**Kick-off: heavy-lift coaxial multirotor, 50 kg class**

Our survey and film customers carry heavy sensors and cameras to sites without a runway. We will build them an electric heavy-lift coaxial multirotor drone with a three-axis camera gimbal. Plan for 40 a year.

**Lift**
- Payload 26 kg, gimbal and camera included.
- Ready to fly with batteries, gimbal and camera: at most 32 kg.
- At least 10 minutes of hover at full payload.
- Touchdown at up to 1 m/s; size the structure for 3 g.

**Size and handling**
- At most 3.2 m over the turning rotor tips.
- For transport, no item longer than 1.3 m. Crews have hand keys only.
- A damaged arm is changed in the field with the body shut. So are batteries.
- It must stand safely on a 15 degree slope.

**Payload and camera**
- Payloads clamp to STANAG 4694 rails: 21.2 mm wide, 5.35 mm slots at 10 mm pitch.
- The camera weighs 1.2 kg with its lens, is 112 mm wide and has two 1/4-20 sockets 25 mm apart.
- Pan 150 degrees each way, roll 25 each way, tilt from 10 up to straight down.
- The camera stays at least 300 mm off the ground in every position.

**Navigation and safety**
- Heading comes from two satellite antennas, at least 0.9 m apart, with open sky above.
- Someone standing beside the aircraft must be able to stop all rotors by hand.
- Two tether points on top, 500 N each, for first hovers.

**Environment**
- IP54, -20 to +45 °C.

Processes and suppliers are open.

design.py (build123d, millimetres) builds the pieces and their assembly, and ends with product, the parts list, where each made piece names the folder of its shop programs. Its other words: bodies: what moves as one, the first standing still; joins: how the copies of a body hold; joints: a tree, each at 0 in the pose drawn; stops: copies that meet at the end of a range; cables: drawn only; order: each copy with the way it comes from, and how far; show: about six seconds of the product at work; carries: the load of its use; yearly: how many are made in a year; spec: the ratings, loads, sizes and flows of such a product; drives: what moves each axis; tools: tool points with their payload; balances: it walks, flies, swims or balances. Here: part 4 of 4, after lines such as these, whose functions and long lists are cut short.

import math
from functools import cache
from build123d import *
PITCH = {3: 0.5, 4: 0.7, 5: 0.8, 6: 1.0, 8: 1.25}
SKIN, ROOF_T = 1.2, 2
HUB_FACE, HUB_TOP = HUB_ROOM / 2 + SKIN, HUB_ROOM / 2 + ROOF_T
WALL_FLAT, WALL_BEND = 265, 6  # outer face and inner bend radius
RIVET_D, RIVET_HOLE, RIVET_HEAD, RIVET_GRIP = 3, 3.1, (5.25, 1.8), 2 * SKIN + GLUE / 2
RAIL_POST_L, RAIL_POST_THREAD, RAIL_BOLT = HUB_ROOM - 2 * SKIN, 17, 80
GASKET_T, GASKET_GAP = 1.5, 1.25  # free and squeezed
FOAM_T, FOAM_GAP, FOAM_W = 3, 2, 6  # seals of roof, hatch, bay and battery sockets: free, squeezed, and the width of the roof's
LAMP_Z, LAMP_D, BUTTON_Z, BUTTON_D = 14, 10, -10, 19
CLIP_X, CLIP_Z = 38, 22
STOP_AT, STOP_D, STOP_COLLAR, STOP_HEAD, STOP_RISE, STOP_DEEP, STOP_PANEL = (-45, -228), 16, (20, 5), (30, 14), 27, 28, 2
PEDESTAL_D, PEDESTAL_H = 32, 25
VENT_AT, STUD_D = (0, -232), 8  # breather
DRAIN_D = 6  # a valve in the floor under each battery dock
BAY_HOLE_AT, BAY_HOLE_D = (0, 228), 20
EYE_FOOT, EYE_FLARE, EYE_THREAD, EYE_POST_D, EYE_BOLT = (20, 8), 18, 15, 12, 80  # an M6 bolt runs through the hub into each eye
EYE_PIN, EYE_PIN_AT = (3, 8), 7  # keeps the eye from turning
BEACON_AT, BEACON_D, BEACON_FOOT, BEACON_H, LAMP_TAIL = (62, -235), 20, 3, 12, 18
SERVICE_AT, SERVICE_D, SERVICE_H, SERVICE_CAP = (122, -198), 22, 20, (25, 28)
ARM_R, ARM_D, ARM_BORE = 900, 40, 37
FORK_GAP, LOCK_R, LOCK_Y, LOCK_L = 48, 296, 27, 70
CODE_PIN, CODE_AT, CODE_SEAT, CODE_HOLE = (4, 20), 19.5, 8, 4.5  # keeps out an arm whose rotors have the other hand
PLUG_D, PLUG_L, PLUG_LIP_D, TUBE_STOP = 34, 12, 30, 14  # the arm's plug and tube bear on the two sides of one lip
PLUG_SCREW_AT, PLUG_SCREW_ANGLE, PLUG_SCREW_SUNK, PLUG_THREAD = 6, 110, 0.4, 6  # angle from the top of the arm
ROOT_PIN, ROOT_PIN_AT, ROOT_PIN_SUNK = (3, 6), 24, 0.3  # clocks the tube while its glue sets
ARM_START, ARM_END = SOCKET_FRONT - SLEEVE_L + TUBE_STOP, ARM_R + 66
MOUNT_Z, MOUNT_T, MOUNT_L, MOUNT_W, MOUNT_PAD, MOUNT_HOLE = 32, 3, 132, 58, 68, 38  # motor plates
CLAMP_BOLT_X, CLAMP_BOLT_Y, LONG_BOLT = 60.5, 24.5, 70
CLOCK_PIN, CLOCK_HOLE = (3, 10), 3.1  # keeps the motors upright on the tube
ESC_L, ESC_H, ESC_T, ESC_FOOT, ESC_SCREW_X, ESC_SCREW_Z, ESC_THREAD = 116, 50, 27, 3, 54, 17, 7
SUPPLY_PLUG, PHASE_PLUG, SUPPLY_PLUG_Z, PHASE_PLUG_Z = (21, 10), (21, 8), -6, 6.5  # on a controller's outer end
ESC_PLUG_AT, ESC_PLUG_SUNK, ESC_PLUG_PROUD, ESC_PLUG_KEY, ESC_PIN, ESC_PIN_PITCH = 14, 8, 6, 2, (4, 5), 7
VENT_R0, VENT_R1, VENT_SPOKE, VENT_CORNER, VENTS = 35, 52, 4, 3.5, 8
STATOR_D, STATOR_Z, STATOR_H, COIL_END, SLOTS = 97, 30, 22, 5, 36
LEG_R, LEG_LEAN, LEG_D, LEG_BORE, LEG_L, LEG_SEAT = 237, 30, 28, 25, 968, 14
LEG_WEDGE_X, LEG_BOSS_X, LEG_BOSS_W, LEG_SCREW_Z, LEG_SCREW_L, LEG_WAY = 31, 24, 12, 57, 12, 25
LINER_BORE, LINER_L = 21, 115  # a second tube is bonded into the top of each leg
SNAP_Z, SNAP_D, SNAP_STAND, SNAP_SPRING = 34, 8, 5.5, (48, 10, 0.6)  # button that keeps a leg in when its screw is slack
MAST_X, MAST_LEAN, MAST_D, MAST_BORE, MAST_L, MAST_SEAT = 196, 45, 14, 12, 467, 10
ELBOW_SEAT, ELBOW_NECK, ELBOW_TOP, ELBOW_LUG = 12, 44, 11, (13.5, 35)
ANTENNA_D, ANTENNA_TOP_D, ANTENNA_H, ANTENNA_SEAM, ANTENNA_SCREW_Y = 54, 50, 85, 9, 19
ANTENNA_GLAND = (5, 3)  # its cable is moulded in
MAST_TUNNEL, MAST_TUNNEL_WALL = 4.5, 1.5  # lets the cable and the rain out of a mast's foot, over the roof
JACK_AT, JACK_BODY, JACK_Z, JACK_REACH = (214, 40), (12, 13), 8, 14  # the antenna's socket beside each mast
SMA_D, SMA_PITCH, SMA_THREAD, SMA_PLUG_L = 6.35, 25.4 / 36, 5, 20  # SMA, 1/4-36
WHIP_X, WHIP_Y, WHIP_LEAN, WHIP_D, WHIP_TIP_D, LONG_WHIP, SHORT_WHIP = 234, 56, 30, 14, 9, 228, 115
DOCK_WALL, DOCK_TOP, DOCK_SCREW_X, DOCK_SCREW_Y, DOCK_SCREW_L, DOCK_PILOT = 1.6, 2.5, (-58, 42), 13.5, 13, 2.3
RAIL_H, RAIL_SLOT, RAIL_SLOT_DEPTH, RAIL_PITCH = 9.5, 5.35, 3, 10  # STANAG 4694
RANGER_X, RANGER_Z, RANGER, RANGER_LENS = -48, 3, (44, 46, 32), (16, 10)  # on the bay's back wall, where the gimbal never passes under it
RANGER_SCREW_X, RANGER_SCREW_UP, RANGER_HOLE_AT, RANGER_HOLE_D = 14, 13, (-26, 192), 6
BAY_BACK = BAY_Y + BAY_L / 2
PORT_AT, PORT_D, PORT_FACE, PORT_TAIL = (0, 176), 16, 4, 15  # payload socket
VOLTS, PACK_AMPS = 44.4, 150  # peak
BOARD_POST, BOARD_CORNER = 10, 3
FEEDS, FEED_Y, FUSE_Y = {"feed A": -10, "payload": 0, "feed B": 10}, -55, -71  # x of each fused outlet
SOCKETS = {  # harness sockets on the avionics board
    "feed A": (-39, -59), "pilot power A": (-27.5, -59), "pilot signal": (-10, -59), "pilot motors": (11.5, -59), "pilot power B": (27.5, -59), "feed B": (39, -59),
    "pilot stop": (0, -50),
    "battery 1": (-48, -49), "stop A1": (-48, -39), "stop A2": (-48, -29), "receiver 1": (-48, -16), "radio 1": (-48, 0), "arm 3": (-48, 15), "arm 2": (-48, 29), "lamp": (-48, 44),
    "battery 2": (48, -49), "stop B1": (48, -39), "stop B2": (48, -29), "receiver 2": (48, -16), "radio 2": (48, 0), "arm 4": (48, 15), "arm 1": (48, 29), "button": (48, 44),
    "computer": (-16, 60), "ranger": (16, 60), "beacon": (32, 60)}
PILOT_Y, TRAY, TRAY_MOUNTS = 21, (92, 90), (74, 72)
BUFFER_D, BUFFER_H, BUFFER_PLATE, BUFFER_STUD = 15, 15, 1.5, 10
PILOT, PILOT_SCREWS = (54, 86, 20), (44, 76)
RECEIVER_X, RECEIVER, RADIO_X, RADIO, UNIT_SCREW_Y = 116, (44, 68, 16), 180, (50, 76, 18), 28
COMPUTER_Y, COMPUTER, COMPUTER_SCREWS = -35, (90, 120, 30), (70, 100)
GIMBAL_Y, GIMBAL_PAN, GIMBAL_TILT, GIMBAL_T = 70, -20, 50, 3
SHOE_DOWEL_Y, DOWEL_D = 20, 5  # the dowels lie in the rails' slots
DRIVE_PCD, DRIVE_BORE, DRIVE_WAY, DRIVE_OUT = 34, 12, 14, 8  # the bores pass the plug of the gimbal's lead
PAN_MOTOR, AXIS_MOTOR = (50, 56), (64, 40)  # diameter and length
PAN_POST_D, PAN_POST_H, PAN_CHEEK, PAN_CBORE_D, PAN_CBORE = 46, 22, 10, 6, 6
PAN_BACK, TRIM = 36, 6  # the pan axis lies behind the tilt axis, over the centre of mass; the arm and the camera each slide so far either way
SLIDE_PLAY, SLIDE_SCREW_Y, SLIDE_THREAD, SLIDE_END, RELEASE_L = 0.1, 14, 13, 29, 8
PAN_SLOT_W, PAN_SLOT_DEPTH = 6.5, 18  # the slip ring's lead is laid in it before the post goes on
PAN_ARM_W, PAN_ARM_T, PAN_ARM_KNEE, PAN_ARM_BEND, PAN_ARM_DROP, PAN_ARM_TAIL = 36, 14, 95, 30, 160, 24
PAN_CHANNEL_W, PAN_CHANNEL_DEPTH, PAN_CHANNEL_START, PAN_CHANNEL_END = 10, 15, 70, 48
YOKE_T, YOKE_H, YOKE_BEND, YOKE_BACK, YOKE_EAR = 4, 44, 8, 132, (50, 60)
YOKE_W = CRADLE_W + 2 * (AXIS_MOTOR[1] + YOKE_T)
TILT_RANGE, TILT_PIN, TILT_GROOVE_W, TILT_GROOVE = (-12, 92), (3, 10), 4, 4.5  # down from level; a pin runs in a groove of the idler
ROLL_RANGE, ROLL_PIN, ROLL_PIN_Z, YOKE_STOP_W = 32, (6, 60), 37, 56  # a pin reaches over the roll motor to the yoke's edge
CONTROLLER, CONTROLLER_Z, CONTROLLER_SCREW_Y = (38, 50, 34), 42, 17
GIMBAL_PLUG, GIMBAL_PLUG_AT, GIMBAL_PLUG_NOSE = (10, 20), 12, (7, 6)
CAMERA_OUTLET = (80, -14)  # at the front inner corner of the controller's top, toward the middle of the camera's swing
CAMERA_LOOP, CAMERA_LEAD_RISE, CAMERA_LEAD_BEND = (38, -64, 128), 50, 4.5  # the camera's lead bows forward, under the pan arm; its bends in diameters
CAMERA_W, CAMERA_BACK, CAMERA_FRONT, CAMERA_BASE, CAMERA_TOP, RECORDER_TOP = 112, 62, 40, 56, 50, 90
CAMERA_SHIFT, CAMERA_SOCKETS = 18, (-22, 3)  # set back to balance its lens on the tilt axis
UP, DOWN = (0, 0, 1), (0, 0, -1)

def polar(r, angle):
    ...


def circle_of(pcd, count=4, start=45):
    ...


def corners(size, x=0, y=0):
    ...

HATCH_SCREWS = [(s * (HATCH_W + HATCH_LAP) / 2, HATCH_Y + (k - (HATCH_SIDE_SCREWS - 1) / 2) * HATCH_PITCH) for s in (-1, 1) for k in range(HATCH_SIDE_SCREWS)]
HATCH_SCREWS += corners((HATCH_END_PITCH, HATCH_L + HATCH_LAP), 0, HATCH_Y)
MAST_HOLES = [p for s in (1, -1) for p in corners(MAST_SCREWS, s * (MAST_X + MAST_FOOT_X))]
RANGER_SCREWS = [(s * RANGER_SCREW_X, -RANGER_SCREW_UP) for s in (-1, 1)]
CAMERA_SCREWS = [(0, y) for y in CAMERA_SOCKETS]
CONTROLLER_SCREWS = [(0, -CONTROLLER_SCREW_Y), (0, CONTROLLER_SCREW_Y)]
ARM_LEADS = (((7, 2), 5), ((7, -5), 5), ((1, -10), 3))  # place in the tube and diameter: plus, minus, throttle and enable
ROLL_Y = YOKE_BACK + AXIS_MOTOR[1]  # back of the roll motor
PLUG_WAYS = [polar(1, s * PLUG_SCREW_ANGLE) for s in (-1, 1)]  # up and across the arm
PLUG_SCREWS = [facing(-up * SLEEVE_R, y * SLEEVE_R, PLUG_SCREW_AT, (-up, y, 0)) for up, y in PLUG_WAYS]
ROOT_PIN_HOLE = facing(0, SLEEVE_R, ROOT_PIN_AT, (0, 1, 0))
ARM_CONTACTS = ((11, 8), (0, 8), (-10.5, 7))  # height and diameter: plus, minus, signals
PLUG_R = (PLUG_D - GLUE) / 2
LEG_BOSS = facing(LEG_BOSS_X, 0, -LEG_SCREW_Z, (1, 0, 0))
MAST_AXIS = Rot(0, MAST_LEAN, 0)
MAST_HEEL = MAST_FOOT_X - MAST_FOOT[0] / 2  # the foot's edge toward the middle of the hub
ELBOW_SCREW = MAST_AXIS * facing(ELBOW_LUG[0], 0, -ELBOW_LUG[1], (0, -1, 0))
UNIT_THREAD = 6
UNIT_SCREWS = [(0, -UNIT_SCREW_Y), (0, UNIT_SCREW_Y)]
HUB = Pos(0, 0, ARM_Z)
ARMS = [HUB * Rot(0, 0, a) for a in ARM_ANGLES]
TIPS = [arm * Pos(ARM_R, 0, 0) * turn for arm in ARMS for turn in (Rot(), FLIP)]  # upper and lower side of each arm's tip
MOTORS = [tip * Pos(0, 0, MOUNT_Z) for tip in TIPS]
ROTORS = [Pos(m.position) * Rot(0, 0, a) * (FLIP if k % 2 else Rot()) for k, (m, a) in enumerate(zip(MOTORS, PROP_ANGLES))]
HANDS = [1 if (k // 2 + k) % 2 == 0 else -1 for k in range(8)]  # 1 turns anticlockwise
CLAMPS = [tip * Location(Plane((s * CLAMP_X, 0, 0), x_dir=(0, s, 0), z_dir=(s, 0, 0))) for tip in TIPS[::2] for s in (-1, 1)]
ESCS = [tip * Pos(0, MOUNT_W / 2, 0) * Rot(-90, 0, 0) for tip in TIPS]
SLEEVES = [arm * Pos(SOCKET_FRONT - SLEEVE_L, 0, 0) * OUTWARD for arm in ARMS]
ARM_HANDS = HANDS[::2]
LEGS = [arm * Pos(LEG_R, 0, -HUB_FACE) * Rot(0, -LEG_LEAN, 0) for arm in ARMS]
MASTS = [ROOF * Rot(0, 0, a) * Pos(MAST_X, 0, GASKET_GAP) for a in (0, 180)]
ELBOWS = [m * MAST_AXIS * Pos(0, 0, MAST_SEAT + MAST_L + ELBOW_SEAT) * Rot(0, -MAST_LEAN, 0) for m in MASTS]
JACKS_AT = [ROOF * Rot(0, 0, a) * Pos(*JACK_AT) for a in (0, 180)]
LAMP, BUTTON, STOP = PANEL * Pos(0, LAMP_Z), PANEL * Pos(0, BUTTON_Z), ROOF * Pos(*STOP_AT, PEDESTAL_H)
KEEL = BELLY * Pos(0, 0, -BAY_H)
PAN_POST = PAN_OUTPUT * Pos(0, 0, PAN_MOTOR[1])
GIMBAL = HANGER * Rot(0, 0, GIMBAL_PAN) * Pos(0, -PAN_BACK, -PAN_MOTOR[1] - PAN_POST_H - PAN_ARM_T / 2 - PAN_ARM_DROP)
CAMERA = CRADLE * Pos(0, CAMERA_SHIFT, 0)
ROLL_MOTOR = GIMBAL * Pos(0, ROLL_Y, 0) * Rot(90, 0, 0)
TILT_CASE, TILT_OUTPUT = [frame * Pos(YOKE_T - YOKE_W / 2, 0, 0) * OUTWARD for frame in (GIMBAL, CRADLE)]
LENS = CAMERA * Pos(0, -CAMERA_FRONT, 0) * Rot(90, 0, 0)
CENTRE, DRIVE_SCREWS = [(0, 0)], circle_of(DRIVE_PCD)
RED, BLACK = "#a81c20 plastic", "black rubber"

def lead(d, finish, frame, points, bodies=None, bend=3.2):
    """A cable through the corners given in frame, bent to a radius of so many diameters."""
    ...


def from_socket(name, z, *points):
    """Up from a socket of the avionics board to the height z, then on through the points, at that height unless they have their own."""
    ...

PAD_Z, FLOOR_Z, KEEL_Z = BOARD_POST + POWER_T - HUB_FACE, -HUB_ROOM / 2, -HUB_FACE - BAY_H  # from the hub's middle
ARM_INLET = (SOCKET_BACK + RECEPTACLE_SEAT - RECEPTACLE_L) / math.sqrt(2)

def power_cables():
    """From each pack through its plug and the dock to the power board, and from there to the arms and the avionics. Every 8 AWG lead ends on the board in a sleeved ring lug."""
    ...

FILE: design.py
def hub_cables():
    # Cables are sleeved where they cross a web and tied to the standoffs; sleeves, ties, lugs and signal plugs are not drawn
    signals, unit = ARM_CONTACTS[2][0], FLOOR_Z + 8
    cables = []
    for s, side, channel_name in ((-1, "1", "A"), (1, "2", "B")):
        clip = (-WALL_FLAT + SKIN + 3.2, CLIP_Z - 12)
        end = (0, LAMP_TAIL - WALL_FLAT, LAMP_Z) if s < 0 else (0, 30 - WALL_FLAT, BUTTON_Z)
        cables += [
            lead(3, BLACK, HUB, from_socket("arm 2" if s < 0 else "arm 1", 2, (s * 68, 130), (s * 92, 118, -4), (s * 120, 120, signals), (s * ARM_INLET, ARM_INLET, signals))),
            lead(3, BLACK, HUB, from_socket("arm 3" if s < 0 else "arm 4", 21, (s * 58, 140), (s * 58, -104), (s * 92, -124, 0), (s * 122, -124, signals), (s * ARM_INLET, -ARM_INLET, signals))),
            lead(3, BLACK, HUB, from_socket("receiver " + side, -8, (s * 100, 90), (s * RECEIVER_X, 60, unit), (s * RECEIVER_X, RECEIVER[1] / 2, unit))),
            lead(3, BLACK, HUB, from_socket("radio " + side, 12, (s * 92, 120, 17), (s * 122, 80, 19), (s * RADIO_X, 66, unit), (s * RADIO_X, RADIO[1] / 2, unit))),
            lead(2.5, BLACK, HUB, from_socket("lamp" if s < 0 else "button", 27, (s * 34, 170), (s * 34, -185), (s * 53, -205), (s * 53, *clip), (s * 19, *clip),
                                              (s * 19, end[1] + 18, end[2]), (0, end[1] + 18, end[2]), end))]
        for contact, t, lane in ((1, 1, 14), (2, -1, 5)):  # each contact of the stop button has a lead of its own
            stop = (STOP_AT[0] + 3 * s, STOP_AT[1] - 3 * s * t)
            cables.append(lead(3, BLACK, HUB, from_socket(f"stop {channel_name}{contact}", 22, (s * lane, 84), (s * lane, -170), (s * lane - 30, -200, -5), (*stop, -5),
                                                          (*stop, HUB_TOP + PEDESTAL_H - STOP_DEEP))))
        for t, z, jack in ((s, 8, 10), (-s, 17, -10)):  # each radio has a whip on both sides
            x, y = s * (RADIO_X + jack), s * 31
            way = [(s * 46, y, z), (s * 24, y, 9), (t * 24, y, 9), (t * 46, y, z), (t * RADIO_X, y, z)] if t != s else []
            cables.append(lead(3, BLACK, HUB, [(x, y, FLOOR_Z + RADIO[2]), (x, y, z), *way, (t * WHIP_X, s * WHIP_Y, z), (t * WHIP_X, s * WHIP_Y, 8 - HUB_FACE)]))
    for name in ("pilot power A", "pilot signal", "pilot stop", "pilot motors", "pilot power B"):
        cables.append(lead(4, BLACK, HUB, from_socket(name, -2, (0.8 * SOCKETS[name][0], PILOT_Y + PILOT[1] / 2))))
    return cables + [lead(2.5, BLACK, HUB, from_socket("beacon", 29, (19, 186), (19, -205), (*BEACON_AT, 2), (*BEACON_AT, HUB_TOP - LAMP_TAIL)))]


def antenna_cables():
    """Each antenna's own cable stays outside the hub. The jack's pigtail has a loop, so that it is plugged to the receiver with the roof held up."""
    (x, z), (jack_x, jack_y) = polar(MAST_SEAT + MAST_L + ELBOW_SEAT, MAST_LEAN), JACK_AT
    foot, out, turn = HUB_TOP + GASKET_GAP, MAST_TUNNEL / 2, MAST_X + MAST_HEEL - 12
    cables = []
    for frame in (HUB, HUB * Rot(0, 0, 180)):
        cables += [
            lead(3, BLACK, frame, [(MAST_X + x, 0, foot + z + ELBOW_TOP - ANTENNA_GLAND[1]), (MAST_X + x, 0, foot + z), (MAST_X + out, 0, foot + out), (turn, 0, foot + out),
                                   (turn, jack_y, HUB_TOP + JACK_Z), (jack_x - JACK_REACH + SMA_THREAD - SMA_PLUG_L, jack_y, HUB_TOP + JACK_Z)]),
            lead(3, BLACK, frame, [(jack_x, jack_y, HUB_TOP - 8), (jack_x, jack_y, 12), (jack_x - 30, jack_y + 6, 14), (RADIO_X - 30, jack_y + 12, 26), (RECEIVER_X - 16, jack_y + 12, 26), (RECEIVER_X - 16, -jack_y - 12, 26),
                                   (RADIO_X, -jack_y - 12, 26), (RADIO_X, 0, 26), (RECEIVER_X, 0, 12), (RECEIVER_X, 0, FLOOR_Z + RECEIVER[2])])]
    return cables


def bay_cables():
    """Six pass side by side through the floor's grommet."""
    ranger, radio_2, radio_1, computer, payload, service = [(BAY_HOLE_AT[0] + x, BAY_HOLE_AT[1] + y) for x, y in circle_of(9, 6, 0)]
    (rx, ry), low, unit, panel = RANGER_HOLE_AT, KEEL_Z + 22, FLOOR_Z + 8, COMPUTER_Y + COMPUTER[1] / 2
    cables = [
        lead(4, BLACK, HUB, from_socket("computer", 0, computer, (*computer, low), (-16, 170, low), (-16, panel, low))),
        lead(4, RED, HUB, [(FEEDS["payload"], FEED_Y, PAD_Z + 10), (FEEDS["payload"], FEED_Y, 16), (*payload, 16), (*payload, KEEL_Z + 40),
                           (-2.5, PORT_AT[1], KEEL_Z + 40), (-2.5, PORT_AT[1], KEEL_Z + PORT_TAIL)]),
        lead(4, BLACK, HUB, [(2.5, PORT_AT[1], KEEL_Z + PORT_TAIL), (2.5, PORT_AT[1], KEEL_Z + 34), (2.5, 110, low), (2.5, panel, low)]),
        lead(4, BLACK, HUB, [(20, panel, low), (20, 170, low), (*service, low), (*service, 25), (26, 150, 25), (26, -190, 25), (62, -220, 0), (100, -220, 0),
                             (*SERVICE_AT, 0), (*SERVICE_AT, HUB_TOP - PORT_TAIL)]),
        lead(3, BLACK, HUB, from_socket("ranger", 0, ranger, (*ranger, KEEL_Z + 34), (14, 210, KEEL_Z + 34), (rx, ry, KEEL_Z + 34), (rx, ry, KEEL_Z - 31),
                                        (RANGER_X, ry + 12, KEEL_Z - 31), (RANGER_X, ry + 12, KEEL_Z - 11), (RANGER_X, BAY_BACK, KEEL_Z - 11))),
        lead(4, BLACK, HUB, [(0, PORT_AT[1] - 26, KEEL_Z - 19), (0, GIMBAL_Y, KEEL_Z - 19), (0, GIMBAL_Y, KEEL_Z - RAIL_H - BUFFER_H - 2 * GIMBAL_T)])]
    for s, hole in ((-1, radio_1), (1, radio_2)):
        cables.append(lead(4, BLACK, HUB, [(s * 36, panel, low), (s * 42, 196, low), (*hole, low), (*hole, 12), (s * 44, 220, 12), (s * 62, 186, 12), (s * 96, 160, 12), (s * 112, 128, 22),
                                           (s * 150, 80, 22), (s * (RADIO_X + 12), 66, unit), (s * (RADIO_X + 12), RADIO[1] / 2, unit)]))
    return cables


def arm_cables():
    cables, plug, start = [], ESC_L / 2 + ESC_PLUG_PROUD, ARM_START - TUBE_STOP + PLUG_L - ARM_R
    lanes = [MOUNT_W / 2 + ESC_PLUG_AT + k * ESC_PIN_PITCH for k in (-1, 0, 1)]
    for tip in TIPS:
        for ((y, z), d), lane, turn, colour in zip(ARM_LEADS, reversed(lanes), (90, 84, 78), (RED, BLACK, BLACK)):
            cables.append(lead(d, colour, tip, [(start, y, z), (turn, y, z), (turn, lane, SUPPLY_PLUG_Z), (plug, lane, SUPPLY_PLUG_Z)]))
        for y, angle in zip(lanes, (36, 45, 54)):
            coil = polar((VENT_R0 + VENT_R1) / 2, angle)
            cables.append(lead(3.5, BLACK, tip, [(plug, y, PHASE_PLUG_Z), (78, y, PHASE_PLUG_Z), (74, y, MOUNT_Z + 4), (*coil, MOUNT_Z + 4), (*coil, MOUNT_Z + STATOR_Z - COIL_END)]))
    return cables


def gimbal_cables():
    back, drop, box = ROLL_Y + PAN_ARM_T / 2, PAN_ARM_DROP, 3 + CONTROLLER[1] / 2
    post, port = drop + PAN_ARM_T / 2 + PAN_POST_H, YOKE_W / 2 - YOKE_T - GIMBAL_PLUG_AT
    way = post - PAN_SLOT_DEPTH + PAN_SLOT_W / 2
    aboard = [tuple((Rot(GIMBAL_TILT, 0, 0) * Pos(0, CAMERA_SHIFT + 35, RECORDER_TOP + z)).position) for z in (CAMERA_LEAD_RISE, 0)]
    roll_motor = [(x, ROLL_Y - 18, z) for x, z in (polar(AXIS_MOTOR[0] / 2 + reach, 55) for reach in (28, 0))]
    return [
        lead(5, BLACK, GIMBAL, [(0, PAN_BACK, post), (0, PAN_BACK, way), (-42, PAN_BACK, way), (-42, PAN_CHANNEL_START - 4, drop + 2),
                                (-13, PAN_CHANNEL_START + 12, drop), (-13, PAN_ARM_KNEE, drop), (-13, back, drop + PAN_ARM_KNEE - back), (-32, back, 48),
                                (-38, back + 26, 0), (0, back + 26, 0), (0, YOKE_BACK - 15, 0), (port, YOKE_BACK - 15, 0), (port, 74, CONTROLLER_Z), (port, box + GIMBAL_PLUG[1], CONTROLLER_Z)],
             ["pan"] * 10 + ["roll"] * 4),
        lead(3, BLACK, GIMBAL, [(84, box, 34), (84, 70, 34), (84, YOKE_BACK - 11, 19), (-92, YOKE_BACK - 11, 19), (-92, 80, 0), (-92, AXIS_MOTOR[0] / 2, 0)], ["roll"] * 6),
        lead(3, BLACK, GIMBAL, [(90, box, 52), (90, 110, 52), (66, 146, 72), *roll_motor], ["roll", "roll", "pan", "pan", "pan"]),
        lead(4, BLACK, GIMBAL, [(*CAMERA_OUTLET, CONTROLLER_Z + CONTROLLER[2] / 2), (*CAMERA_OUTLET, 76), CAMERA_LOOP, *aboard], ["roll"] * 2 + ["tilt"] * 3, CAMERA_LEAD_BEND)]


# ================================================================ pieces
ANODISED, GREY, STEEL, NYLON, CARBON = "#1a1a1c anodised", "#3c3c40 anodised", "stainless steel", "black plastic", "#1b1b1d plastic"
ALU, ALU_SHEET = "aluminium 6061-T6", "aluminium 5052-H32"


def thread(d, start, end, male=False, pitch=None):
    return {"male": male, "d": d, "pitch": pitch or PITCH[d], "from": list(start), "to": list(end)}

def holes(d, points, z0, z1, pitch=None):
    return [thread(d, (x, y, z0), (x, y, z1), pitch=pitch) for x, y in points]


def bought(name, grams, finish=NYLON, material="plastic", **more):
    return {"bought": name, "grams": grams, "finish": finish, "material": material, **more}


def panel_thread(d, depth, male, pitch=1):
    return [thread(d, (0, 0, 0), (0, 0, -depth if male else depth), male, pitch)]


MADE = {
    "Hub floor": (ALU, ANODISED), "Hub roof": (ALU, ANODISED), "Lamp wall": (ALU_SHEET, GREY), "Side wall": (ALU_SHEET, ANODISED),
    "Shear web": (ALU_SHEET, ANODISED), "Standoff": (ALU, ANODISED), "Tether eye": (ALU, "#8c1c20 anodised"), "Hatch gasket": ("foam", "black rubber"),
    "Hatch": (ALU, ANODISED), "Arm socket": (ALU, GREY), "Root sleeve CCW": (ALU, ANODISED), "Crush insert": (ALU, ANODISED),
    "Arm cap": ("PA12", NYLON), "Tube clamp": (ALU, ANODISED), "Motor plate": (ALU, ANODISED), "Motor base": (ALU, ANODISED), "Motor bell": (ALU, ANODISED),
    "Motor shaft": ("stainless steel 420", STEEL), "Eye post": (ALU, ANODISED), "Shaft retainer": ("stainless steel 303", STEEL),
    "Propeller washer": (ALU, ANODISED), "Leg socket": (ALU, GREY), "Mast base": ("PA12", NYLON), "Mast elbow": ("PA12", NYLON),
    "Battery deck": (ALU_SHEET, ANODISED), "Battery pad": ("rubber EPDM", "black rubber"), "Battery dock": ("PA12", NYLON),
    "Power board": ("FR4", "green plastic"), "Avionics board": ("FR4", "green plastic"), "Autopilot tray": (ALU, ANODISED), "Bay": ("PA12", NYLON),
    "Rail spacer": (ALU, ANODISED), "Payload rail": (ALU, ANODISED), "Gimbal shoe": (ALU, ANODISED), "Rail claw": (ALU, ANODISED), "Damper plate": (ALU, ANODISED),
    "Pan post": (ALU, GREY), "Pan arm": (ALU, ANODISED), "Roll yoke": (ALU_SHEET, ANODISED),
    "Idler housing": (ALU, "#6a6a6e anodised"), "Camera cradle": (ALU_SHEET, ANODISED), "Tilt stub": (ALU, ANODISED),
    "Mast gasket": ("rubber EPDM", "black rubber"), "Dock gasket": ("rubber EPDM", "black rubber"), "Bay gasket": ("foam", "black rubber"),
    "Distance sleeve": (ALU, "plain aluminium"), "Catch post": (ALU, ANODISED), "Stop pedestal": ("PA12", NYLON),
    "Root sleeve CW": (ALU, ANODISED), "Roof gasket": ("foam", "black rubber"), "Back wall": (ALU_SHEET, ANODISED), "Rail post": (ALU, ANODISED),
    "Lock cone": ("stainless steel 303", STEEL), "Lock nut": (ALU, ANODISED), "Socket gasket": ("foam", "black rubber")}

# Every screw without a lock nut is set in threadlocker, which also seals it; the thumb screws and lock bolts have a nylon patch.
STANDARD = {
    "Standoff screw": "ISO7380 M4x8", "Eye bolt": f"ISO4762 M6x{EYE_BOLT}", "Clinch nut": "CLINCH M3", "Hatch screw": "ISO7380 M3x6", "Bulkhead nut": "ISO4035 M8",
    "Clip screw": "ISO7380 M4x10", "Clip nut": "ISO10511 M4", "Socket screw": "ISO7380 M5x10", "Receptacle screw": "ISO10642 M3x10", "Lock bolt": f"ISO4762 M6x{LOCK_L}",
    "Wall screw": "ISO7380 M3x8", "Rail post screw": "ISO7380 M4x10", "Hatch stop": f"STANDOFF M3x{ROOF_T + FOAM_GAP}",
    "Root seal": "ORING 42x1.5", "Clamp bolt": f"ISO4762 M4x{LONG_BOLT}", "Clamp nut": "ISO10511 M4", "Controller screw": "ISO4762 M3x8",
    "Motor screw": "ISO7380 M4x8", "Bearing outer ring": "BEARING 6901", "Bearing inner ring": "BEARING 6901", "Retainer screw": "ISO7380 M5x10",
    "Propeller screw": "ISO7380 M4x25", "Leg socket screw": "ISO4762 M5x14", "Mast screw": "ISO4762 M3x10", "Elbow screw": "ISO4762 M3x16", "Elbow nut": "ISO10511 M3",
    "Antenna screw": "ISO4762 M3x10", "Deck screw": "ISO7380 M4x30", "Dock screw": f"TAPPING 2.9x{DOCK_SCREW_L}", "Board post": f"STANDOFF M3x{BOARD_POST}",
    "Board screw": "ISO7380 M3x6", "Damper nut": "ISO10511 M4", "Unit screw": "ISO7380 M3x6", "Rail bolt": f"ISO4762 M4x{RAIL_BOLT}", "Shoe dowel": f"ISO2338 {DOWEL_D}x5",
    "Claw screw": "ISO4762 M4x10", "Gel mount nut": "ISO10511 M4", "Catch screw": "ISO7380 M4x8",
    "Post screw": "ISO4762 M3x20", "Roll motor screw": "ISO7380 M3x18", "Gimbal screw": "ISO7380 M3x8", "Plug screw": "ISO10642 M3x10", "Slide screw": "ISO7380 M5x25",
    **{f"{name} pin": "ISO2338 {}x{}".format(*size) for name, size in (
        ("Clamp", CLOCK_PIN), ("Eye", EYE_PIN), ("Coding", CODE_PIN), ("Root", ROOT_PIN), ("Roll", ROLL_PIN), ("Tilt", TILT_PIN))}}

LAMP_NAME, BUTTON_NAME = "panel indicator lamp 10 mm, LED, 12 V DC, green", "panel push button 19 mm, momentary, 5 A, lit 12 V"
STOP_NAME = "emergency stop mushroom switch for a 16 mm hole, head 30, latching, four opening contacts, IP65"
BEACON_NAME, HYBRID = "panel beacon lamp for a 10 mm hole, flashing LED, 12 V DC, red, IP67", "2 power contacts 63 V 6 A and 4 for Ethernet"
ARM_CONNECTOR, CARBON_TUBE = "2 x 180 A and 6 signal contacts, keyed, 60 V", "roll-wrapped with an insulating outer glass ply"
DAMPER_NAME = "soft silicone gel vibration mount, waisted, 15 across and 15 high, two M4 studs, 0.2 N/mm"
MOTOR_NAME = "frameless outrunner motor set 97 x 22, 36 slots, 42 poles, 70 KV, 44.4 V, 4.5 N m"
PAN_NAME = "direct-drive gimbal motor 50 x 56 with bearings, encoder, built-in driver on CAN and an 8-way slip ring (2 power, 4 Ethernet, 2 CAN), 48 V, 0.8 N m"
AXIS_NAME = "direct-drive gimbal motor 64 x 40 with bearings, encoder and hollow shaft, 48 V, 0.8 N m"
LENS_NAME, GEL_NAME = "camera lens with hood, M42 mount", "silicone gel vibration mount, 15 across and 15 high, two M4 studs, 3 N/mm"
UNITS = {
    "Breather": bought("screw-in breather vent M8, IP67", 2, threads=panel_thread(STUD_D, 8, True, PITCH[8])),
    "Floor grommet": bought("rubber grommet for a 20 mm hole, 20 x 15, 1.5 mm panel", 1.9, "black rubber", "rubber", flexible=True),
    "Bay grommet": bought("rubber grommet for a 6 mm hole, 6 x 4, 1.5 mm panel", 0.23, "black rubber", "rubber", flexible=True),
    "Lamp": bought(LAMP_NAME, 6, "nickel", "nickel brass", threads=panel_thread(LAMP_D, 14, True)),
    "Lamp lens": bought(LAMP_NAME, 0.4, "#38e04a plastic", "PC"),
    "Lamp nut": bought("thin brass nut M10 x 1, 13 across", 1.5, "nickel", "nickel brass", threads=panel_thread(LAMP_D, 2.5, False)),
    "Beacon": bought(BEACON_NAME, 4, threads=panel_thread(LAMP_D, 14, True)),
    "Beacon lens": bought(BEACON_NAME, 1.5, "#b02030 plastic", "PC"),
    "Service socket": bought("circular connector M12 D for Ethernet, plastic, panel, IP67", 9, threads=panel_thread(PORT_D, 12, True, 1.5) + holes(12, CENTRE, SERVICE_H, SERVICE_H - 9, 1)),
    "Service socket nut": bought("thin plastic nut M16 x 1.5, 19 across", 0.5, threads=panel_thread(PORT_D, 3, False, 1.5)),
    "Service cap": bought("screw cap for an M12 socket, ribbed, IP67", 6, "#22347c plastic", threads=panel_thread(12, 7, True)),
    "Arming button": bought(BUTTON_NAME, 22, STEEL, "stainless steel 304", threads=panel_thread(BUTTON_D, 16, True)),
    "Arming button face": bought(BUTTON_NAME, 1, "white plastic", "PC"),
    "Arming button nut": bought("thin brass nut M19 x 1, 22 across", 4, "nickel", "nickel brass", threads=panel_thread(BUTTON_D, 3, False)),
    "Stop switch": bought(STOP_NAME, 10, threads=panel_thread(STOP_D, 9.5, True)),
    "Stop mushroom": bought(STOP_NAME, 6, "#a01828 plastic"),
    "Stop switch nut": bought("plastic fixing ring M16 x 1, 20 across and 4 high", 1.5, threads=panel_thread(STOP_D, 4, False)),
    "Cable clip": bought("moulded nylon cable holder for a 4 mm cable, one M4 screw", 0.6, material="PA6"),
    "Cable bush": bought(f"flanged nylon cable bush for a {DRIVE_WAY} mm hole, 11 bore, 14.5 long", 1, material="PA6"),
    "Yoke bush": bought(f"flanged nylon cable bush for a {DRIVE_WAY} mm hole, 11 bore, 4 long", 0.5, material="PA6"),
    "Gimbal plug": bought("keyed sealed push-pull plug on the slip ring's lead, 10 across, 2 power contacts 63 V 6 A, 4 for Ethernet and 2 for CAN", 5),
    "Drain valve": bought(f"rubber duckbill drain valve, snap-in, for a {DRAIN_D} mm hole, {SKIN} mm panel", 0.25, "black rubber", "rubber", flexible=True),
    "Web rivet": {"bought": f"RIVET {RIVET_D}x{RIVET_GRIP:g}", "finish": GREY, "material": ALU_SHEET},
    "Arm receptacle": bought(f"flanged blind-mate power receptacle, contacts floating 0.5, {ARM_CONNECTOR}", 30),
    "Arm plug": bought(f"blind-mate power plug insert, {ARM_CONNECTOR}", 22, threads=[
        thread(3, *[(PLUG_SCREW_AT, y * r, up * r) for r in (PLUG_R, PLUG_R - PLUG_THREAD)]) for up, y in PLUG_WAYS]),
    "Supply plug": bought("keyed sealed cable plug, 2 x 90 A and 3 signal contacts, 60 V", 7),
    "Phase plug": bought("keyed sealed cable plug, 3 x 90 A, 60 V", 6),
    "Snap button": bought(f"snap button {SNAP_D} mm on a V-spring, for a {LEG_D} mm tube with a {LINER_BORE} mm bore", 7.5, STEEL, "stainless spring steel 301", flexible=True),
    "Arm tube": bought(f"carbon fibre tube {ARM_D} x {ARM_BORE}, {CARBON_TUBE}, {ARM_END - ARM_START} long, cut and drilled to order", 203, CARBON, "carbon fibre"),
    "Leg tube": bought(f"carbon fibre tube {LEG_D} x {LEG_BORE}, {CARBON_TUBE}, {LEG_L} long, cut and drilled to order", 187, CARBON, "carbon fibre"),
    "Leg liner": bought(f"carbon fibre tube {LEG_BORE} x {LINER_BORE}, roll-wrapped, ground to slide in a {LEG_BORE} mm bore, {LINER_L} long, cut and drilled to order", 25, CARBON, "carbon fibre"),
    "Mast tube": bought(f"carbon fibre tube {MAST_D} x {MAST_BORE}, roll-wrapped, {MAST_L} long", 30, CARBON, "carbon fibre"),
    "Speed controller": bought("brushless speed controller 12S, 44.4 V, 100 A, DShot, with a gate-driver enable input and a 100 A 60 V fuse behind its supply socket, potted, in a finned case with two sockets",
                               155, "plain aluminium", "aluminium"),
    "Stator": bought(MOTOR_NAME, 380, "copper", "electrical steel and copper"),
    "Magnet ring": bought(MOTOR_NAME, 200, "nickel", "steel and neodymium"),
    "Propeller CCW": bought("carbon fibre propeller 40 x 13, two blades, anticlockwise", 240, CARBON, "carbon fibre"),
    "Propeller CW": bought("carbon fibre propeller 40 x 13, two blades, clockwise", 240, CARBON, "carbon fibre"),
    "Leg thumb screw": bought(f"knurled thumb screw M5 x {LEG_SCREW_L}, low, head 20 x 4, with a nylon tip", 11, "blackened steel", "stainless steel 303",
                              threads=panel_thread(5, LEG_SCREW_L, True, PITCH[5])),
    "Release screw": bought(f"knurled thumb screw M4 x {RELEASE_L}, with collar, head 16 x 9.5", 8.1, "blackened steel", "stainless steel 303", threads=panel_thread(4, RELEASE_L, True, PITCH[4])),
    "Foot": bought(f"round-ended rubber cap for a {LEG_D} mm tube", 15, "black rubber", "rubber"),
    "Satellite antenna": bought("helical multi-band RTK antenna with a moulded-in cable, IP67, 50 ohm", 45, threads=holes(3, [(0, -ANTENNA_SCREW_Y), (0, ANTENNA_SCREW_Y)], 0, 7)),
    "Antenna plug": bought("straight SMA plug on the antenna's cable, sealed, IP67, 50 ohm", 3, "nickel", "nickel brass", threads=panel_thread(SMA_D, SMA_THREAD + 0.5, False, SMA_PITCH)),
    "Antenna jack": bought("right-angle SMA bulkhead jack M8 with O-ring and a 450 mm pigtail, IP67, 50 ohm", 12, "nickel", "nickel brass", threads=[
        *panel_thread(STUD_D, 8, True, PITCH[8]), thread(SMA_D, (-JACK_BODY[0] / 2 - 1, 0, JACK_Z), (-JACK_REACH, 0, JACK_Z), True, SMA_PITCH)]),
    "Long whip": bought("bulkhead whip antenna 900 MHz with knuckle, M8, 50 ohm", 28, threads=[thread(STUD_D, (0, 0, 0), (0, 0, 8), True)]),
    "Short whip": bought("bulkhead whip antenna 2.4 GHz with knuckle, M8, 50 ohm", 18, threads=[thread(STUD_D, (0, 0, 0), (0, 0, 8), True)]),
    "Deck spacer": bought("aluminium round spacer M4 x 20, plain, outside 8", 1.9, "plain aluminium", "aluminium"),
    "Battery pack": bought("semi-solid lithium battery pack 12S, 44.4 V, 9 Ah, 150 A peak, cased, with protection, thermistor and current monitor on CAN", 1740, "#202826 plastic"),
    "Battery strap": bought("hook-and-loop battery strap, 25 mm webbing", 14, "black fabric", "fabric", flexible=True),
    "Battery socket": bought("flanged anti-spark battery socket with leads, potted, IP67, keyed, 2 finger-proof pins 180 A and 2 data contacts", 26),
    "Battery plug": bought("shrouded anti-spark battery plug, keyed, 2 sleeved female contacts 180 A and 2 data contacts", 24, "grey plastic"),
    "Damper rubber": bought(DAMPER_NAME, 1.1, "black rubber", "silicone", flexible=True),
    "Damper end": bought(DAMPER_NAME, 2.9, "zinc steel", "zinc steel", threads=panel_thread(4, BUFFER_STUD, True, PITCH[4])),
    "Gel mount body": bought(GEL_NAME, 1.8, "black rubber", "silicone", flexible=True),
    "Gel mount end": bought(GEL_NAME, 2.9, "zinc steel", "zinc steel", threads=panel_thread(4, BUFFER_STUD, True, PITCH[4])),
    "Autopilot": bought("autopilot with three isolated inertial units and barometer, two 5 V inputs, 3 W", 75, "orange plastic", threads=holes(3, corners(PILOT_SCREWS), 0, UNIT_THREAD)),
    "Satellite receiver": bought("RTK satellite receiver, serial, 5 V 1 W", 40, threads=holes(3, UNIT_SCREWS, 0, UNIT_THREAD)),
    "Radio": bought("video and telemetry radio modem, Ethernet and serial, two antenna ports, 5 V 5 W", 55, "plain aluminium", "aluminium", threads=holes(3, UNIT_SCREWS, 0, UNIT_THREAD)),
    "Companion computer": bought("companion computer with network switch, 12 V 8 W", 180, ANODISED, "aluminium", threads=holes(3, corners(COMPUTER_SCREWS), 0, UNIT_THREAD)),
    "Rangefinder": bought("laser rangefinder 100 m, serial, 5 V 1 W, IP67", 40, threads=holes(3, RANGER_SCREWS, 0, UNIT_THREAD)),
    "Payload socket": bought(f"circular hybrid connector M12 Y, panel, {HYBRID}", 14, "nickel", "nickel brass",
                             threads=panel_thread(PORT_D, 12, True, 1.5) + holes(12, CENTRE, PORT_FACE, PORT_FACE - 9, 1)),
    "Payload socket nut": bought("thin brass nut M16 x 1.5, 19 across", 3, "nickel", "nickel brass", threads=panel_thread(PORT_D, 3, False, 1.5)),
    "Payload plug": bought(f"overmoulded right-angle M12 Y plug on the gimbal's lead, {HYBRID}", 12, threads=[thread(12, (0, 0, 0), (0, 0, 7), True, 1)]),
    "Pan motor case": bought(PAN_NAME, 170, ANODISED, "aluminium", threads=holes(3, DRIVE_SCREWS, 0, UNIT_THREAD)),
    "Pan motor output": bought(PAN_NAME, 70, GREY, "aluminium", threads=holes(3, DRIVE_SCREWS, PAN_MOTOR[1], PAN_MOTOR[1] - UNIT_THREAD)),
    "Gimbal motor case": bought(AXIS_NAME, 160, ANODISED, "aluminium", threads=holes(3, DRIVE_SCREWS, 0, UNIT_THREAD)),
    "Gimbal motor output": bought(AXIS_NAME, 80, ANODISED, "aluminium", threads=holes(3, DRIVE_SCREWS, AXIS_MOTOR[1], AXIS_MOTOR[1] - UNIT_THREAD)),
    "Gimbal controller": bought("three-axis gimbal controller with drivers for roll and tilt, CAN for pan, Ethernet and a 12 V camera outlet, sealed, IP65, 44.4 V 5 A peak", 60,
                                threads=holes(3, CONTROLLER_SCREWS, 0, UNIT_THREAD)),
    "Camera": bought("box camera with recorder, inertial sensor and Ethernet video, 12 V 10 W", 800, threads=holes(6.35, CAMERA_SCREWS, -CAMERA_BASE, 7 - CAMERA_BASE, 1.27)
                     + [thread(42, (0, -CAMERA_FRONT, 0), (0, 8 - CAMERA_FRONT, 0), pitch=1)]),
    "Lens": bought(LENS_NAME, 330, threads=panel_thread(42, 6, True)),
    "Lens glass": bought(LENS_NAME, 55, "#10141c plastic", "glass"),
    "Camera screw": bought("camera screw 1/4-20 x 8, button head", 3, STEEL, "stainless steel 304", threads=panel_thread(6.35, 8, True, 1.27))}


# ================================================================ order of assembly
def some(name, first, last=None):
    return [f"{name}-{k}" for k in range(first, (last or first) + 1)]


def share(name, k, count=1):
    """The copies of a piece that belong to the k-th motor, arm or mast."""
    return some(name, k * count + 1, (k + 1) * count)


def put(names, way=UP, travel=40, frame=Location()):
    turned = (Location((0, 0, 0), frame.orientation) * Pos(way)).position
    return {"put": [names] if isinstance(names, str) else names, "from": [round(v, 5) for v in turned], "travel": travel}


def group(name, first, *steps):
    return {"group": name, "steps": [{"put": [first] if isinstance(first, str) else first}, *steps]}


def bearing(k):
    return [f"Bearing outer ring-{k}", f"Bearing inner ring-{k}"]


def motor_steps(k):
    m, n = MOTORS[k], k + 1
    return [
        group(f"rotor {n}", f"Motor bell-{n}", put(f"Motor shaft-{n}", UP, 80, m), put(f"Magnet ring-{n}", DOWN, 60, m)),
        group(f"motor {n}", f"Motor base-{n}", put(bearing(2 * k + 1), DOWN, 20, m), put(f"Distance sleeve-{n}", UP, 55, m), put(bearing(2 * k + 2), UP, 15, m),
              put(f"Stator-{n}", UP, 45, m), put(f"@rotor {n}", UP, 70, m), put(f"Shaft retainer-{n}", DOWN, 15, m), put(f"Retainer screw-{n}", DOWN, 25, m),
              put(f"Motor plate-{n}", DOWN, 10, m), put(share("Motor screw", k, 4), DOWN, 20, m))]


def root_sleeve(k):
    return f"Root sleeve {'CCW' if ARM_HANDS[k] > 0 else 'CW'}-{k // 2 + 1}"


def arm_steps(k):
    """The arm's plug goes in with its leads on; they are drawn through tube and cap, and then get their supply plugs."""
    arm, n, out, inward = ARMS[k], k + 1, (1, 0, 0), (-1, 0, 0)
    steps = [put(root_sleeve(k), inward, 80, arm), put(f"Root pin-{n}", UP, 15, SLEEVES[k] * ROOT_PIN_HOLE), put(f"Root seal-{n}", inward, 60, arm),
             put(f"Crush insert-{n}", out, 150, arm), put(f"Arm plug-{n}", inward, 30, arm),
             *[put(screw, UP, 20, SLEEVES[k] * place) for screw, place in zip(share("Plug screw", k, 2), PLUG_SCREWS)], put(f"Arm cap-{n}", out, 20, arm)]
    steps += [put(f"Tube clamp-{2 * k + 1}", out, 150, arm), put(f"Tube clamp-{2 * k + 2}", out, 30, arm)]
    steps += [put(f"Clamp pin-{side + 1}", inward, 20, CLAMPS[side]) for side in (2 * k, 2 * k + 1)]
    steps += [put(f"@motor {side + 1}", UP, 30, TIPS[side]) for side in (2 * k, 2 * k + 1)]
    steps += [put(share("Clamp bolt", k, 4), UP, 150), put(share("Clamp nut", k, 4), DOWN, 80)]
    for side in (2 * k, 2 * k + 1):
        steps += [put(f"Speed controller-{side + 1}", UP, 40, ESCS[side]), put(share("Controller screw", side, 4), UP, 40, ESCS[side]),
                  put([f"Supply plug-{side + 1}", f"Phase plug-{side + 1}"], out, 20, arm)]
    return [*motor_steps(2 * k), *motor_steps(2 * k + 1), group(f"arm {n}", f"Arm tube-{n}", *steps)]


def mast_steps(k):
    """The antenna's plug is fed down through elbow, tube and base on the bench; the whole mast then goes on from outside."""
    n, axis, screw = k + 1, MASTS[k] * MAST_AXIS, ELBOWS[k] * ELBOW_SCREW
    return [group(f"antenna {n}", f"Mast elbow-{n}", put(f"Satellite antenna-{n}"), put(share("Antenna screw", k, 2), DOWN, 60)),
            group(f"mast {n}", f"Mast base-{n}", put(f"Mast tube-{n}", UP, 50, axis), put(f"@antenna {n}", UP, 50, axis),
                  put(f"Elbow screw-{n}", UP, 40, screw), put(f"Elbow nut-{n}", DOWN, 40, screw)),
            put(f"Mast gasket-{n}"), put(f"@mast {n}"), put(share("Mast screw", k, 4), UP, 50), put(f"Antenna plug-{n}", (-1, 0, 0), 10, JACKS_AT[k])]


def buffers(body, end):
    return [put(share(body, k) + share(end, k, 2), DOWN) for k in range(4)]


def hub_steps():
    """The frame is finished before any lead goes in. The receptacles' leads are then fed through the sockets' bores and the webs' windows, and bolted to the power board."""
    front, inside = (0, -1, 0), (0, 1, 0)
    steps = [{"put": ["Hub floor-1"]}, put(some("Board post", 1, 8), DOWN, 15), put("Floor grommet-1", UP, 10), put(some("Drain valve", 1, 2), UP, 15),
             put("Breather-1", DOWN), put("Bulkhead nut-5")]
    for k, arm in enumerate(ARMS):
        steps += [group(f"socket {k + 1}", f"Arm socket-{k + 1}", put(f"Coding pin-{k + 1}", (1, 0, 0), 35, arm)),
                  put(f"@socket {k + 1}"), put(f"Leg socket-{k + 1}", DOWN), put(share("Leg socket screw", k, 4), DOWN, 80)]
    return steps + [
        group("lamp wall", "Lamp wall-1", put(["Lamp-1", "Lamp lens-1"], front), put("Lamp nut-1", inside), put(["Arming button-1", "Arming button face-1"], front),
              put("Arming button nut-1", inside), put(some("Cable clip", 1, 2), inside), put(some("Clip screw", 1, 2), front), put(some("Clip nut", 1, 2), inside)),
        put("@lamp wall", UP, 80), put(["Back wall-1", *some("Side wall", 1, 2)], UP, 80), *[put(share("Wall screw", k, 4), (-1, 0, 0), 60, arm) for k, arm in enumerate(ARMS)],
        put(some("Shear web", 1, 2), UP, 80), put(some("Web rivet", 1, 4), front, 15), put(some("Web rivet", 5, 8), inside, 15),
        put(some("Rail post", 1, 3), (1, 0, 0), 15), put(some("Rail post", 4, 6), (-1, 0, 0), 15),
        put(some("Standoff", 1, 10) + some("Eye post", 1, 2)), put(some("Standoff screw", 1, 10), DOWN),
        *[put(names, (1, 0, 0), 110, arm) for k, arm in enumerate(ARMS) for names in (f"Arm receptacle-{k + 1}", share("Receptacle screw", k, 2))],
        put(some("Long whip", 1, 2) + some("Short whip", 1, 2), DOWN), put(some("Bulkhead nut", 1, 4), UP, 80),
        put(["Power board-1", "Avionics board-1"], UP, 80), put(some("Board screw", 1, 8), UP, 80),
        group("autopilot", "Autopilot tray-1", put("Autopilot-1"), put(some("Unit screw", 1, 4), DOWN), *buffers("Damper rubber", "Damper end"), put(some("Damper nut", 5, 8))),
        put("@autopilot", UP, 80), put(some("Damper nut", 1, 4), DOWN),
        put(some("Satellite receiver", 1, 2) + some("Radio", 1, 2), UP, 80), put(some("Unit screw", 5, 12), DOWN), put("Bay gasket-1", DOWN),
        group("bay", "Bay-1", put("Bay grommet-1", DOWN), put("Companion computer-1", UP, 70), put(some("Unit screw", 13, 16), DOWN), put("Rangefinder-1", inside),
              put(some("Unit screw", 17, 18), front, 20), put("Payload socket-1", DOWN), put("Payload socket nut-1", UP, 70)),
        put("@bay", DOWN, 80), put(some("Rail spacer", 1, 6), DOWN, 80), put(some("Payload rail", 1, 2), DOWN), put(some("Rail bolt", 1, 6), DOWN, 100),
        *[group(f"dock {k + 1}", f"Battery dock-{k + 1}", put(share("Socket gasket", k, 2)), put(share("Battery socket", k, 2)), put(share("Dock screw", k + 2, 4))) for k in (0, 1)],
        group("roof", "Hub roof-1", put(some("Clinch nut", 1, len(MAST_HOLES)) + some("Hatch stop", 1, len(HATCH_SCREWS)) + ["Roof gasket-1"], DOWN),
              put(some("Antenna jack", 1, 2)), put(some("Bulkhead nut", 6, 7), DOWN), put(some("Dock gasket", 1, 2)), put("@dock 1"), put("@dock 2"),
              put(some("Dock screw", 1, 8), DOWN), put(["Beacon-1", "Beacon lens-1"]), put("Service socket-1"), put(["Lamp nut-2", "Service socket nut-1"], DOWN), put("Service cap-1"),
              group("stop", "Stop pedestal-1", put(["Stop switch-1", "Stop mushroom-1"]), put("Stop switch nut-1", DOWN)), put("@stop")),
        put("@roof", UP, 60), put(some("Socket screw", 1, 16) + some("Standoff screw", 11, 16) + some("Rail post screw", 1, 6), UP, 70),
        *[step for n in (1, 2) for step in (group(f"eye {n}", f"Tether eye-{n}", put(f"Eye pin-{n}", DOWN, 15)), put(f"@eye {n}"), put(f"Eye bolt-{n}", DOWN, 90))],
        put("Hatch gasket-1", UP, 70), put("Hatch-1", UP, 70), put(some("Hatch screw", 1, len(HATCH_SCREWS)), UP, 70),
        put(some("Deck spacer", 1, 4), UP, 70), put("Battery deck-1", UP, 70), put(some("Deck screw", 1, 4), UP, 70), put(some("Battery pad", 1, 8), UP, 70)]


def gimbal_steps():
    left, right, behind, ahead = (-1, 0, 0), (1, 0, 0), (0, 1, 0), (0, -1, 0)
    return [
        group("pan head", "Damper plate-1", put(["Pan motor case-1", "Pan motor output-1"], DOWN), put(some("Gimbal screw", 1, 4)), put("Pan post-1", DOWN), put(some("Post screw", 1, 4), DOWN)),
        group("shoe", "Gimbal shoe-1", put(some("Shoe dowel", 1, 2)), *buffers("Gel mount body", "Gel mount end"), put(some("Gel mount nut", 1, 4)),
              put("@pan head", DOWN), put(some("Gel mount nut", 5, 8), DOWN), put(some("Catch post", 1, 2)), put(some("Catch screw", 1, 2), DOWN)),
        put("@shoe", DOWN), put("Rail claw-1", left, 30), put("Rail claw-4", right, 30), put(some("Rail claw", 2, 3), ahead, 200), put(some("Claw screw", 1, 4), DOWN),
        group("pan arm", "Pan arm-1", put("Roll pin-1", behind, 70, GIMBAL)), put("@pan arm", DOWN), put(some("Slide screw", 1, 2), DOWN), put("Release screw-1", right, 20, GIMBAL),
        group("cradle", "Camera cradle-1", put(["Gimbal motor case-2", "Gimbal motor output-2"], left, 20, GIMBAL), put(some("Gimbal screw", 19, 22), right, 20, GIMBAL),
              group("stub", "Tilt stub-1", put("Tilt pin-1", right, 20, GIMBAL)), put("@stub", right, 20, GIMBAL), put(some("Gimbal screw", 23, 26), left, 20, GIMBAL),
              group("idler", "Idler housing-1", put(bearing(17), left, 20, GIMBAL)), put("@idler", right, 20, GIMBAL)),
        group("yoke", "Roll yoke-1", put(["Gimbal motor case-1", "Gimbal motor output-1"], behind, 20, GIMBAL), put(some("Gimbal screw", 5, 8) + ["Yoke bush-1"], ahead, 20, GIMBAL),
              put("@cradle", ahead, 90, GIMBAL), put(some("Gimbal screw", 9, 12), left, 20, GIMBAL), put(some("Gimbal screw", 13, 16), right, 20, GIMBAL),
              put("Gimbal controller-1"), put(some("Gimbal screw", 17, 18), right, 20, GIMBAL),
              group("camera", "Camera-1", put(["Lens-1", "Lens glass-1"], UP, 20, LENS)), put("@camera", ahead, 130, CAMERA), put(some("Camera screw", 1, 2), DOWN, 20, CAMERA)),
        put("@yoke", ahead, 70, GIMBAL), put(some("Roll motor screw", 1, 4) + ["Cable bush-1"], behind, 30, GIMBAL), put("Gimbal plug-1", behind, 15, GIMBAL),
        put("Payload plug-1", DOWN, 20)]


def propeller(k):
    return f"Propeller {'CCW' if HANDS[k] > 0 else 'CW'}-{HANDS[:k + 1].count(HANDS[k])}"


def order():
    steps = hub_steps() + mast_steps(0) + mast_steps(1) + gimbal_steps()
    for n, leg in enumerate(LEGS, 1):
        steps += [group(f"leg {n}", f"Leg tube-{n}", put(f"Leg liner-{n}", UP, 130, leg), put(f"Snap button-{n}", UP, 70, leg), put(f"Foot-{n}", DOWN, 40, leg)),
                  put(f"@leg {n}", DOWN, 100, leg), put(f"Leg thumb screw-{n}", UP, 20, leg * LEG_BOSS)]
    for k, arm in enumerate(ARMS):
        steps += [*arm_steps(k), put(f"@arm {k + 1}", (1, 0, 0), 110, arm), put(share("Lock cone", k, 2), UP, 20), put(share("Lock bolt", k, 2), UP, 90),
                  put(share("Lock nut", k, 2), DOWN, 30)]
    for k, rotor in enumerate(ROTORS):
        steps += [put(propeller(k), UP, 30, rotor), put(f"Propeller washer-{k + 1}", UP, 20, rotor), put(share("Propeller screw", k, 4), UP, 40, rotor)]
    return steps + [*[put(f"Battery pack-{k}", UP, 60) for k in range(1, 5)], {"put": some("Battery strap", 1, 4), "in_place": "threaded"},
                    put(some("Battery plug", 1, 4), UP, 70)]


def joins():
    pairs = [[post, "Hub floor-1", "press"] for post in some("Board post", 1, 8)] + [[valve, "Hub floor-1", "snap"] for valve in some("Drain valve", 1, 2)]
    pairs += [[nut, "Hub roof-1", "press"] for nut in some("Clinch nut", 1, len(MAST_HOLES)) + some("Hatch stop", 1, len(HATCH_SCREWS))]
    pairs += [["Floor grommet-1", "Hub floor-1", "snap"], ["Bay grommet-1", "Bay-1", "snap"], ["Lamp lens-1", "Lamp-1", "press"],
              ["Cable bush-1", "Pan arm-1", "glue"], ["Yoke bush-1", "Roll yoke-1", "glue"], ["Gimbal plug-1", "Gimbal controller-1", "press"], ["Bay gasket-1", "Hub floor-1", "glue"],
              ["Stop pedestal-1", "Hub roof-1", "glue"], ["Bearing outer ring-17", "Idler housing-1", "press"], ["Bearing inner ring-17", "Tilt stub-1", "press"],
              ["Roof gasket-1", "Hub roof-1", "glue"], ["Beacon lens-1", "Beacon-1", "press"], ["Roll pin-1", "Pan arm-1", "press"], ["Tilt pin-1", "Tilt stub-1", "press"]]
    for k, wall in enumerate(["Side wall-1", "Back wall-1", "Side wall-2", "Lamp wall-1"]):  # the seam on the floor is an elastic seal and carries nothing
        pairs += [[wall, other, "glue"] for other in ("Hub floor-1", f"Arm socket-{(k - 1) % 4 + 1}", f"Arm socket-{k + 1}")]
    pairs += [[web, other, "glue"] for web in some("Shear web", 1, 2) for other in ("Hub floor-1", "Lamp wall-1", "Back wall-1")]
    for k, (wall, web) in enumerate((("Lamp wall-1", 1), ("Lamp wall-1", 2), ("Back wall-1", 2), ("Back wall-1", 1))):
        pairs += [[rivet, sheet, "stake"] for rivet in share("Web rivet", k, 2) for sheet in (wall, f"Shear web-{web}")]
    for n in range(1, 9):
        pairs += [[f"Stator-{n}", f"Motor base-{n}", "glue"], [f"Magnet ring-{n}", f"Motor bell-{n}", "glue"], [f"Motor shaft-{n}", f"Motor bell-{n}", "press"],
                  [f"Tube clamp-{n}", f"Arm tube-{(n + 1) // 2}", "clamp"], [f"Battery pad-{n}", "Battery deck-1", "glue"]]
        for plug in ("Supply plug", "Phase plug"):  # a plug is held by its sprung contacts and is pulled by hand
            pairs += [[f"{plug}-{n}", f"Speed controller-{n}", "press"]]
        for b in (2 * n - 1, 2 * n):
            pairs += [[f"Bearing outer ring-{b}", f"Motor base-{n}", "press"], [f"Bearing inner ring-{b}", f"Motor shaft-{n}", "press"]]
    for n in range(1, 5):
        pairs += [[root_sleeve(n - 1), f"Arm tube-{n}", "glue"], [f"Root pin-{n}", root_sleeve(n - 1), "glue"], [f"Crush insert-{n}", f"Arm tube-{n}", "glue"],
                  [f"Arm cap-{n}", f"Crush insert-{n}", "glue"], [f"Leg liner-{n}", f"Leg tube-{n}", "glue"], [f"Foot-{n}", f"Leg tube-{n}", "press"],
                  [f"Snap button-{n}", f"Leg liner-{n}", "snap"], [f"Coding pin-{n}", f"Arm socket-{n}", "press"], [f"Battery plug-{n}", f"Battery socket-{n}", "press"]]
        for other in ("Battery deck-1", *share("Battery pack", (n - 1) // 2, 2)):  # a strap closes on itself by hook and loop
            pairs += [[f"Battery strap-{n}", other, "tie"]]
    for n in (1, 2):
        pairs += [[f"Mast tube-{n}", f"Mast base-{n}", "glue"], [f"Mast elbow-{n}", f"Mast tube-{n}", "clamp"], [f"Shoe dowel-{n}", "Gimbal shoe-1", "press"],
                  [f"Eye pin-{n}", f"Tether eye-{n}", "press"]]
    return pairs


def axis_of(place, way=UP):
    return {"at": [round(v, 3) for v in place.position], "axis": put([], way, frame=place)["from"]}


ROTOR_NAMES = [f"{level} rotor {n}" for n in range(1, 5) for level in ("upper", "lower")]
ROTOR_PIECES = ("Motor bell", "Magnet ring", "Motor shaft", "Distance sleeve", "Shaft retainer", "Retainer screw", "Propeller washer")


def spin(turns):
    return {name: hand * 360 * turns for name, hand in zip(ROTOR_NAMES, HANDS)}


product = {
    "name": "Heavy-lift coaxial multirotor, 50 kg class",
    "yearly": 40,
    "pieces": {
        **{name: {"folder": name.lower().replace(" ", "_"), "material": material, "finish": finish} for name, (material, finish) in MADE.items()},
        **{name: {"bought": size, "finish": "black rubber" if name == "Root seal" else STEEL} for name, size in STANDARD.items()},
        **UNITS},
    "bodies": {
        "frame": ["Hub floor-1"],
        **{name: [*[f"{piece}-{k + 1}" for piece in ROTOR_PIECES], propeller(k), *share("Propeller screw", k, 4), *share("Bearing inner ring", k, 2)] for k, name in enumerate(ROTOR_NAMES)},
        "pan": ["Pan motor output-1", "Pan post-1", "Pan arm-1", "Cable bush-1", "Release screw-1", "Roll pin-1", "Gimbal motor case-1", *some("Post screw", 1, 4),
                *some("Slide screw", 1, 2), *some("Roll motor screw", 1, 4)],
        "roll": ["Gimbal motor output-1", "Roll yoke-1", "Yoke bush-1", "Gimbal motor case-2", "Idler housing-1", "Bearing outer ring-17", "Gimbal controller-1", "Gimbal plug-1",
                 *some("Gimbal screw", 5, 18)],
        "tilt": ["Gimbal motor output-2", "Camera cradle-1", "Tilt stub-1", "Tilt pin-1", "Bearing inner ring-17", "Camera-1", "Lens-1", "Lens glass-1", *some("Camera screw", 1, 2),
                 *some("Gimbal screw", 19, 26)],
        "arming button": ["Arming button face-1"], "stop button": ["Stop mushroom-1"]},
    "joins": joins(),
    "joints": [
        *[{"name": name, "type": "hinge", "on": "frame", "moves": name, **axis_of(Pos(motor.position))} for name, motor in zip(ROTOR_NAMES, MOTORS)],
        {"name": "pan", "type": "hinge", "on": "frame", "moves": "pan", **axis_of(Pos(PAN_POST.position)), "range": [-170, 170]},
        {"name": "roll", "type": "hinge", "on": "pan", "moves": "roll", **axis_of(ROLL_MOTOR), "range": [-ROLL_RANGE, ROLL_RANGE]},
        {"name": "tilt", "type": "hinge", "on": "roll", "moves": "tilt", **axis_of(TILT_CASE), "range": [end - GIMBAL_TILT for end in TILT_RANGE]},
        {"name": "arming button", "type": "slide", "on": "frame", "moves": "arming button", **axis_of(BUTTON, DOWN), "range": [0, 2.5]},
        {"name": "stop button", "type": "slide", "on": "frame", "moves": "stop button", **axis_of(STOP, DOWN), "range": [0, 4]}],
    "stops": [
        *[{"joint": "roll", "at": end, "between": ["Roll yoke-1", "Roll pin-1"]} for end in (-ROLL_RANGE, ROLL_RANGE)],
        *[{"joint": "tilt", "at": end - GIMBAL_TILT, "between": ["Tilt pin-1", "Idler housing-1"]} for end in TILT_RANGE]],
    "drives": [
        *[{"joint": name, "by": [f"Stator-{k + 1}", f"Magnet ring-{k + 1}"], "rated": 4.5, "peak": 10, "speed": 15000} for k, name in enumerate(ROTOR_NAMES)],
        {"joint": "pan", "by": ["Pan motor case-1", "Pan motor output-1"], "rated": 0.8, "peak": 1.6, "speed": 180},
        {"joint": "roll", "by": ["Gimbal motor case-1", "Gimbal motor output-1"], "rated": 0.8, "peak": 1.6, "speed": 180},
        {"joint": "tilt", "by": ["Gimbal motor case-2", "Gimbal motor output-2"], "rated": 0.8, "peak": 1.6, "speed": 180}],
    "tools": [{"on": "Payload rail-1", "at": list((KEEL * Pos(0, 0, -RAIL_H)).position), "payload_kg": 26}],
    "balances": True,

    # Supply rails
    #   44.4 V: four 12S packs in parallel, each with its own protection in place of a main fuse; 166 A in loaded hover, 600 A for seconds at full thrust.
    #     So each pack and each arm carries 42 A, or 150 A for seconds: through a 180 A plug and 8 AWG, two packs or two arms to a pair of 350 A terminals.
    #     The packs report current, voltage and temperature on a CAN line that runs from dock to dock and has 120 ohm at each end.
    #   44.4 V payload, 5 A peak: its own 5 A fuse on the power board, the payload socket, the pan motor's driver and its slip ring.
    #   5 V A and 5 V B, 3 A each: each has its own 2 A fuse on the power board, feed cable and regulator, and they meet only in the autopilot.
    #     Every other 5 V outlet has a resettable fuse. A: receiver 1, radio 1, stop channel A. B: receiver 2, radio 2, rangefinder, stop channel B.
    #   12 V, 0.8 A of 3: from feed B behind a 1 A fuse, for the companion computer, the lamps and the button's light.
    # Loads and inputs
    #   Rotor motors, 75 A peak: one 100 A speed controller each, with its own 100 A fuse; 10 AWG pair and signal cable inside the arm, three phase leads. No encoder or brake.
    #     Each controller has a DShot line of its own from the autopilot, so it takes its place from the socket that its arm is in.
    #   Autopilot: 5 V A and B by a cable each; throttles by the pilot motors cable; CAN, serial ports, lamp and button by the pilot signal cable;
    #     the state of both stop channels, and the two lines that set their latches, by the pilot stop cable.
    #   Satellite receivers, radios and rangefinder: 5 V and a serial port each. Coaxial cable to each antenna, by a jack in the roof. Companion computer: 12 V and serial.
    #   Gimbal, 16 W an axis at rated torque and 64 at peak: its controller drives the roll and tilt motors, reads their encoders and feeds the 10 W camera.
    #     The pan motor has its own driver beside its stator and encoder, fed by the payload lead and commanded over CAN.
    #     So the slip ring and its 5 mm lead to the controller have 8 ways: 2 for power, 4 for Ethernet and 2 for CAN.
    #   Video and gimbal commands: Ethernet from the camera by the controller, slip ring and payload socket to the computer's switch, and on to both radios and the service socket.
    #   Stop button: two channels, A and B, each with two opening contacts in series, a lead for each contact and a self-holding latch.
    #     Each controller's gate drivers are enabled by either channel through resistors and diodes of their own, so no single part stops two motors.
    #     A stop drops both latches even with one contact stuck or one lead pinched. The autopilot reads both latches and disarms; they stay off when the mushroom
    #     is released, until it pulses them on a new press of the arming button. It also reads the point between each pair of contacts, and refuses to arm
    #     until a test stop after power-up has shown all four open and both latches off.
    #   Arming button and lamp: autopilot input and output. The beacon flashes while the packs are plugged in.
    "cables": power_cables() + hub_cables() + antenna_cables() + bay_cables() + arm_cables() + gimbal_cables(),
    "order": order(),
    "show": [
        {"move": {**spin(2), "tilt": -GIMBAL_TILT}, "seconds": 1.5, "steady": True},
        {"move": {**spin(6), "pan": 120, "roll": 20, "tilt": 0}, "seconds": 1.5, "steady": True},
        {"move": {**spin(10), "pan": -90, "roll": -20, "tilt": 90 - GIMBAL_TILT}, "seconds": 2, "steady": True},
        {"move": {**spin(13), "pan": 0, "roll": 0, "tilt": 0}, "seconds": 1.5, "steady": True}],
    "carries": [{"on": some("Payload rail", 1, 2), "newtons": 255}],
    "spec": {"grams": 33400, "volts": VOLTS, "ip": 54}}
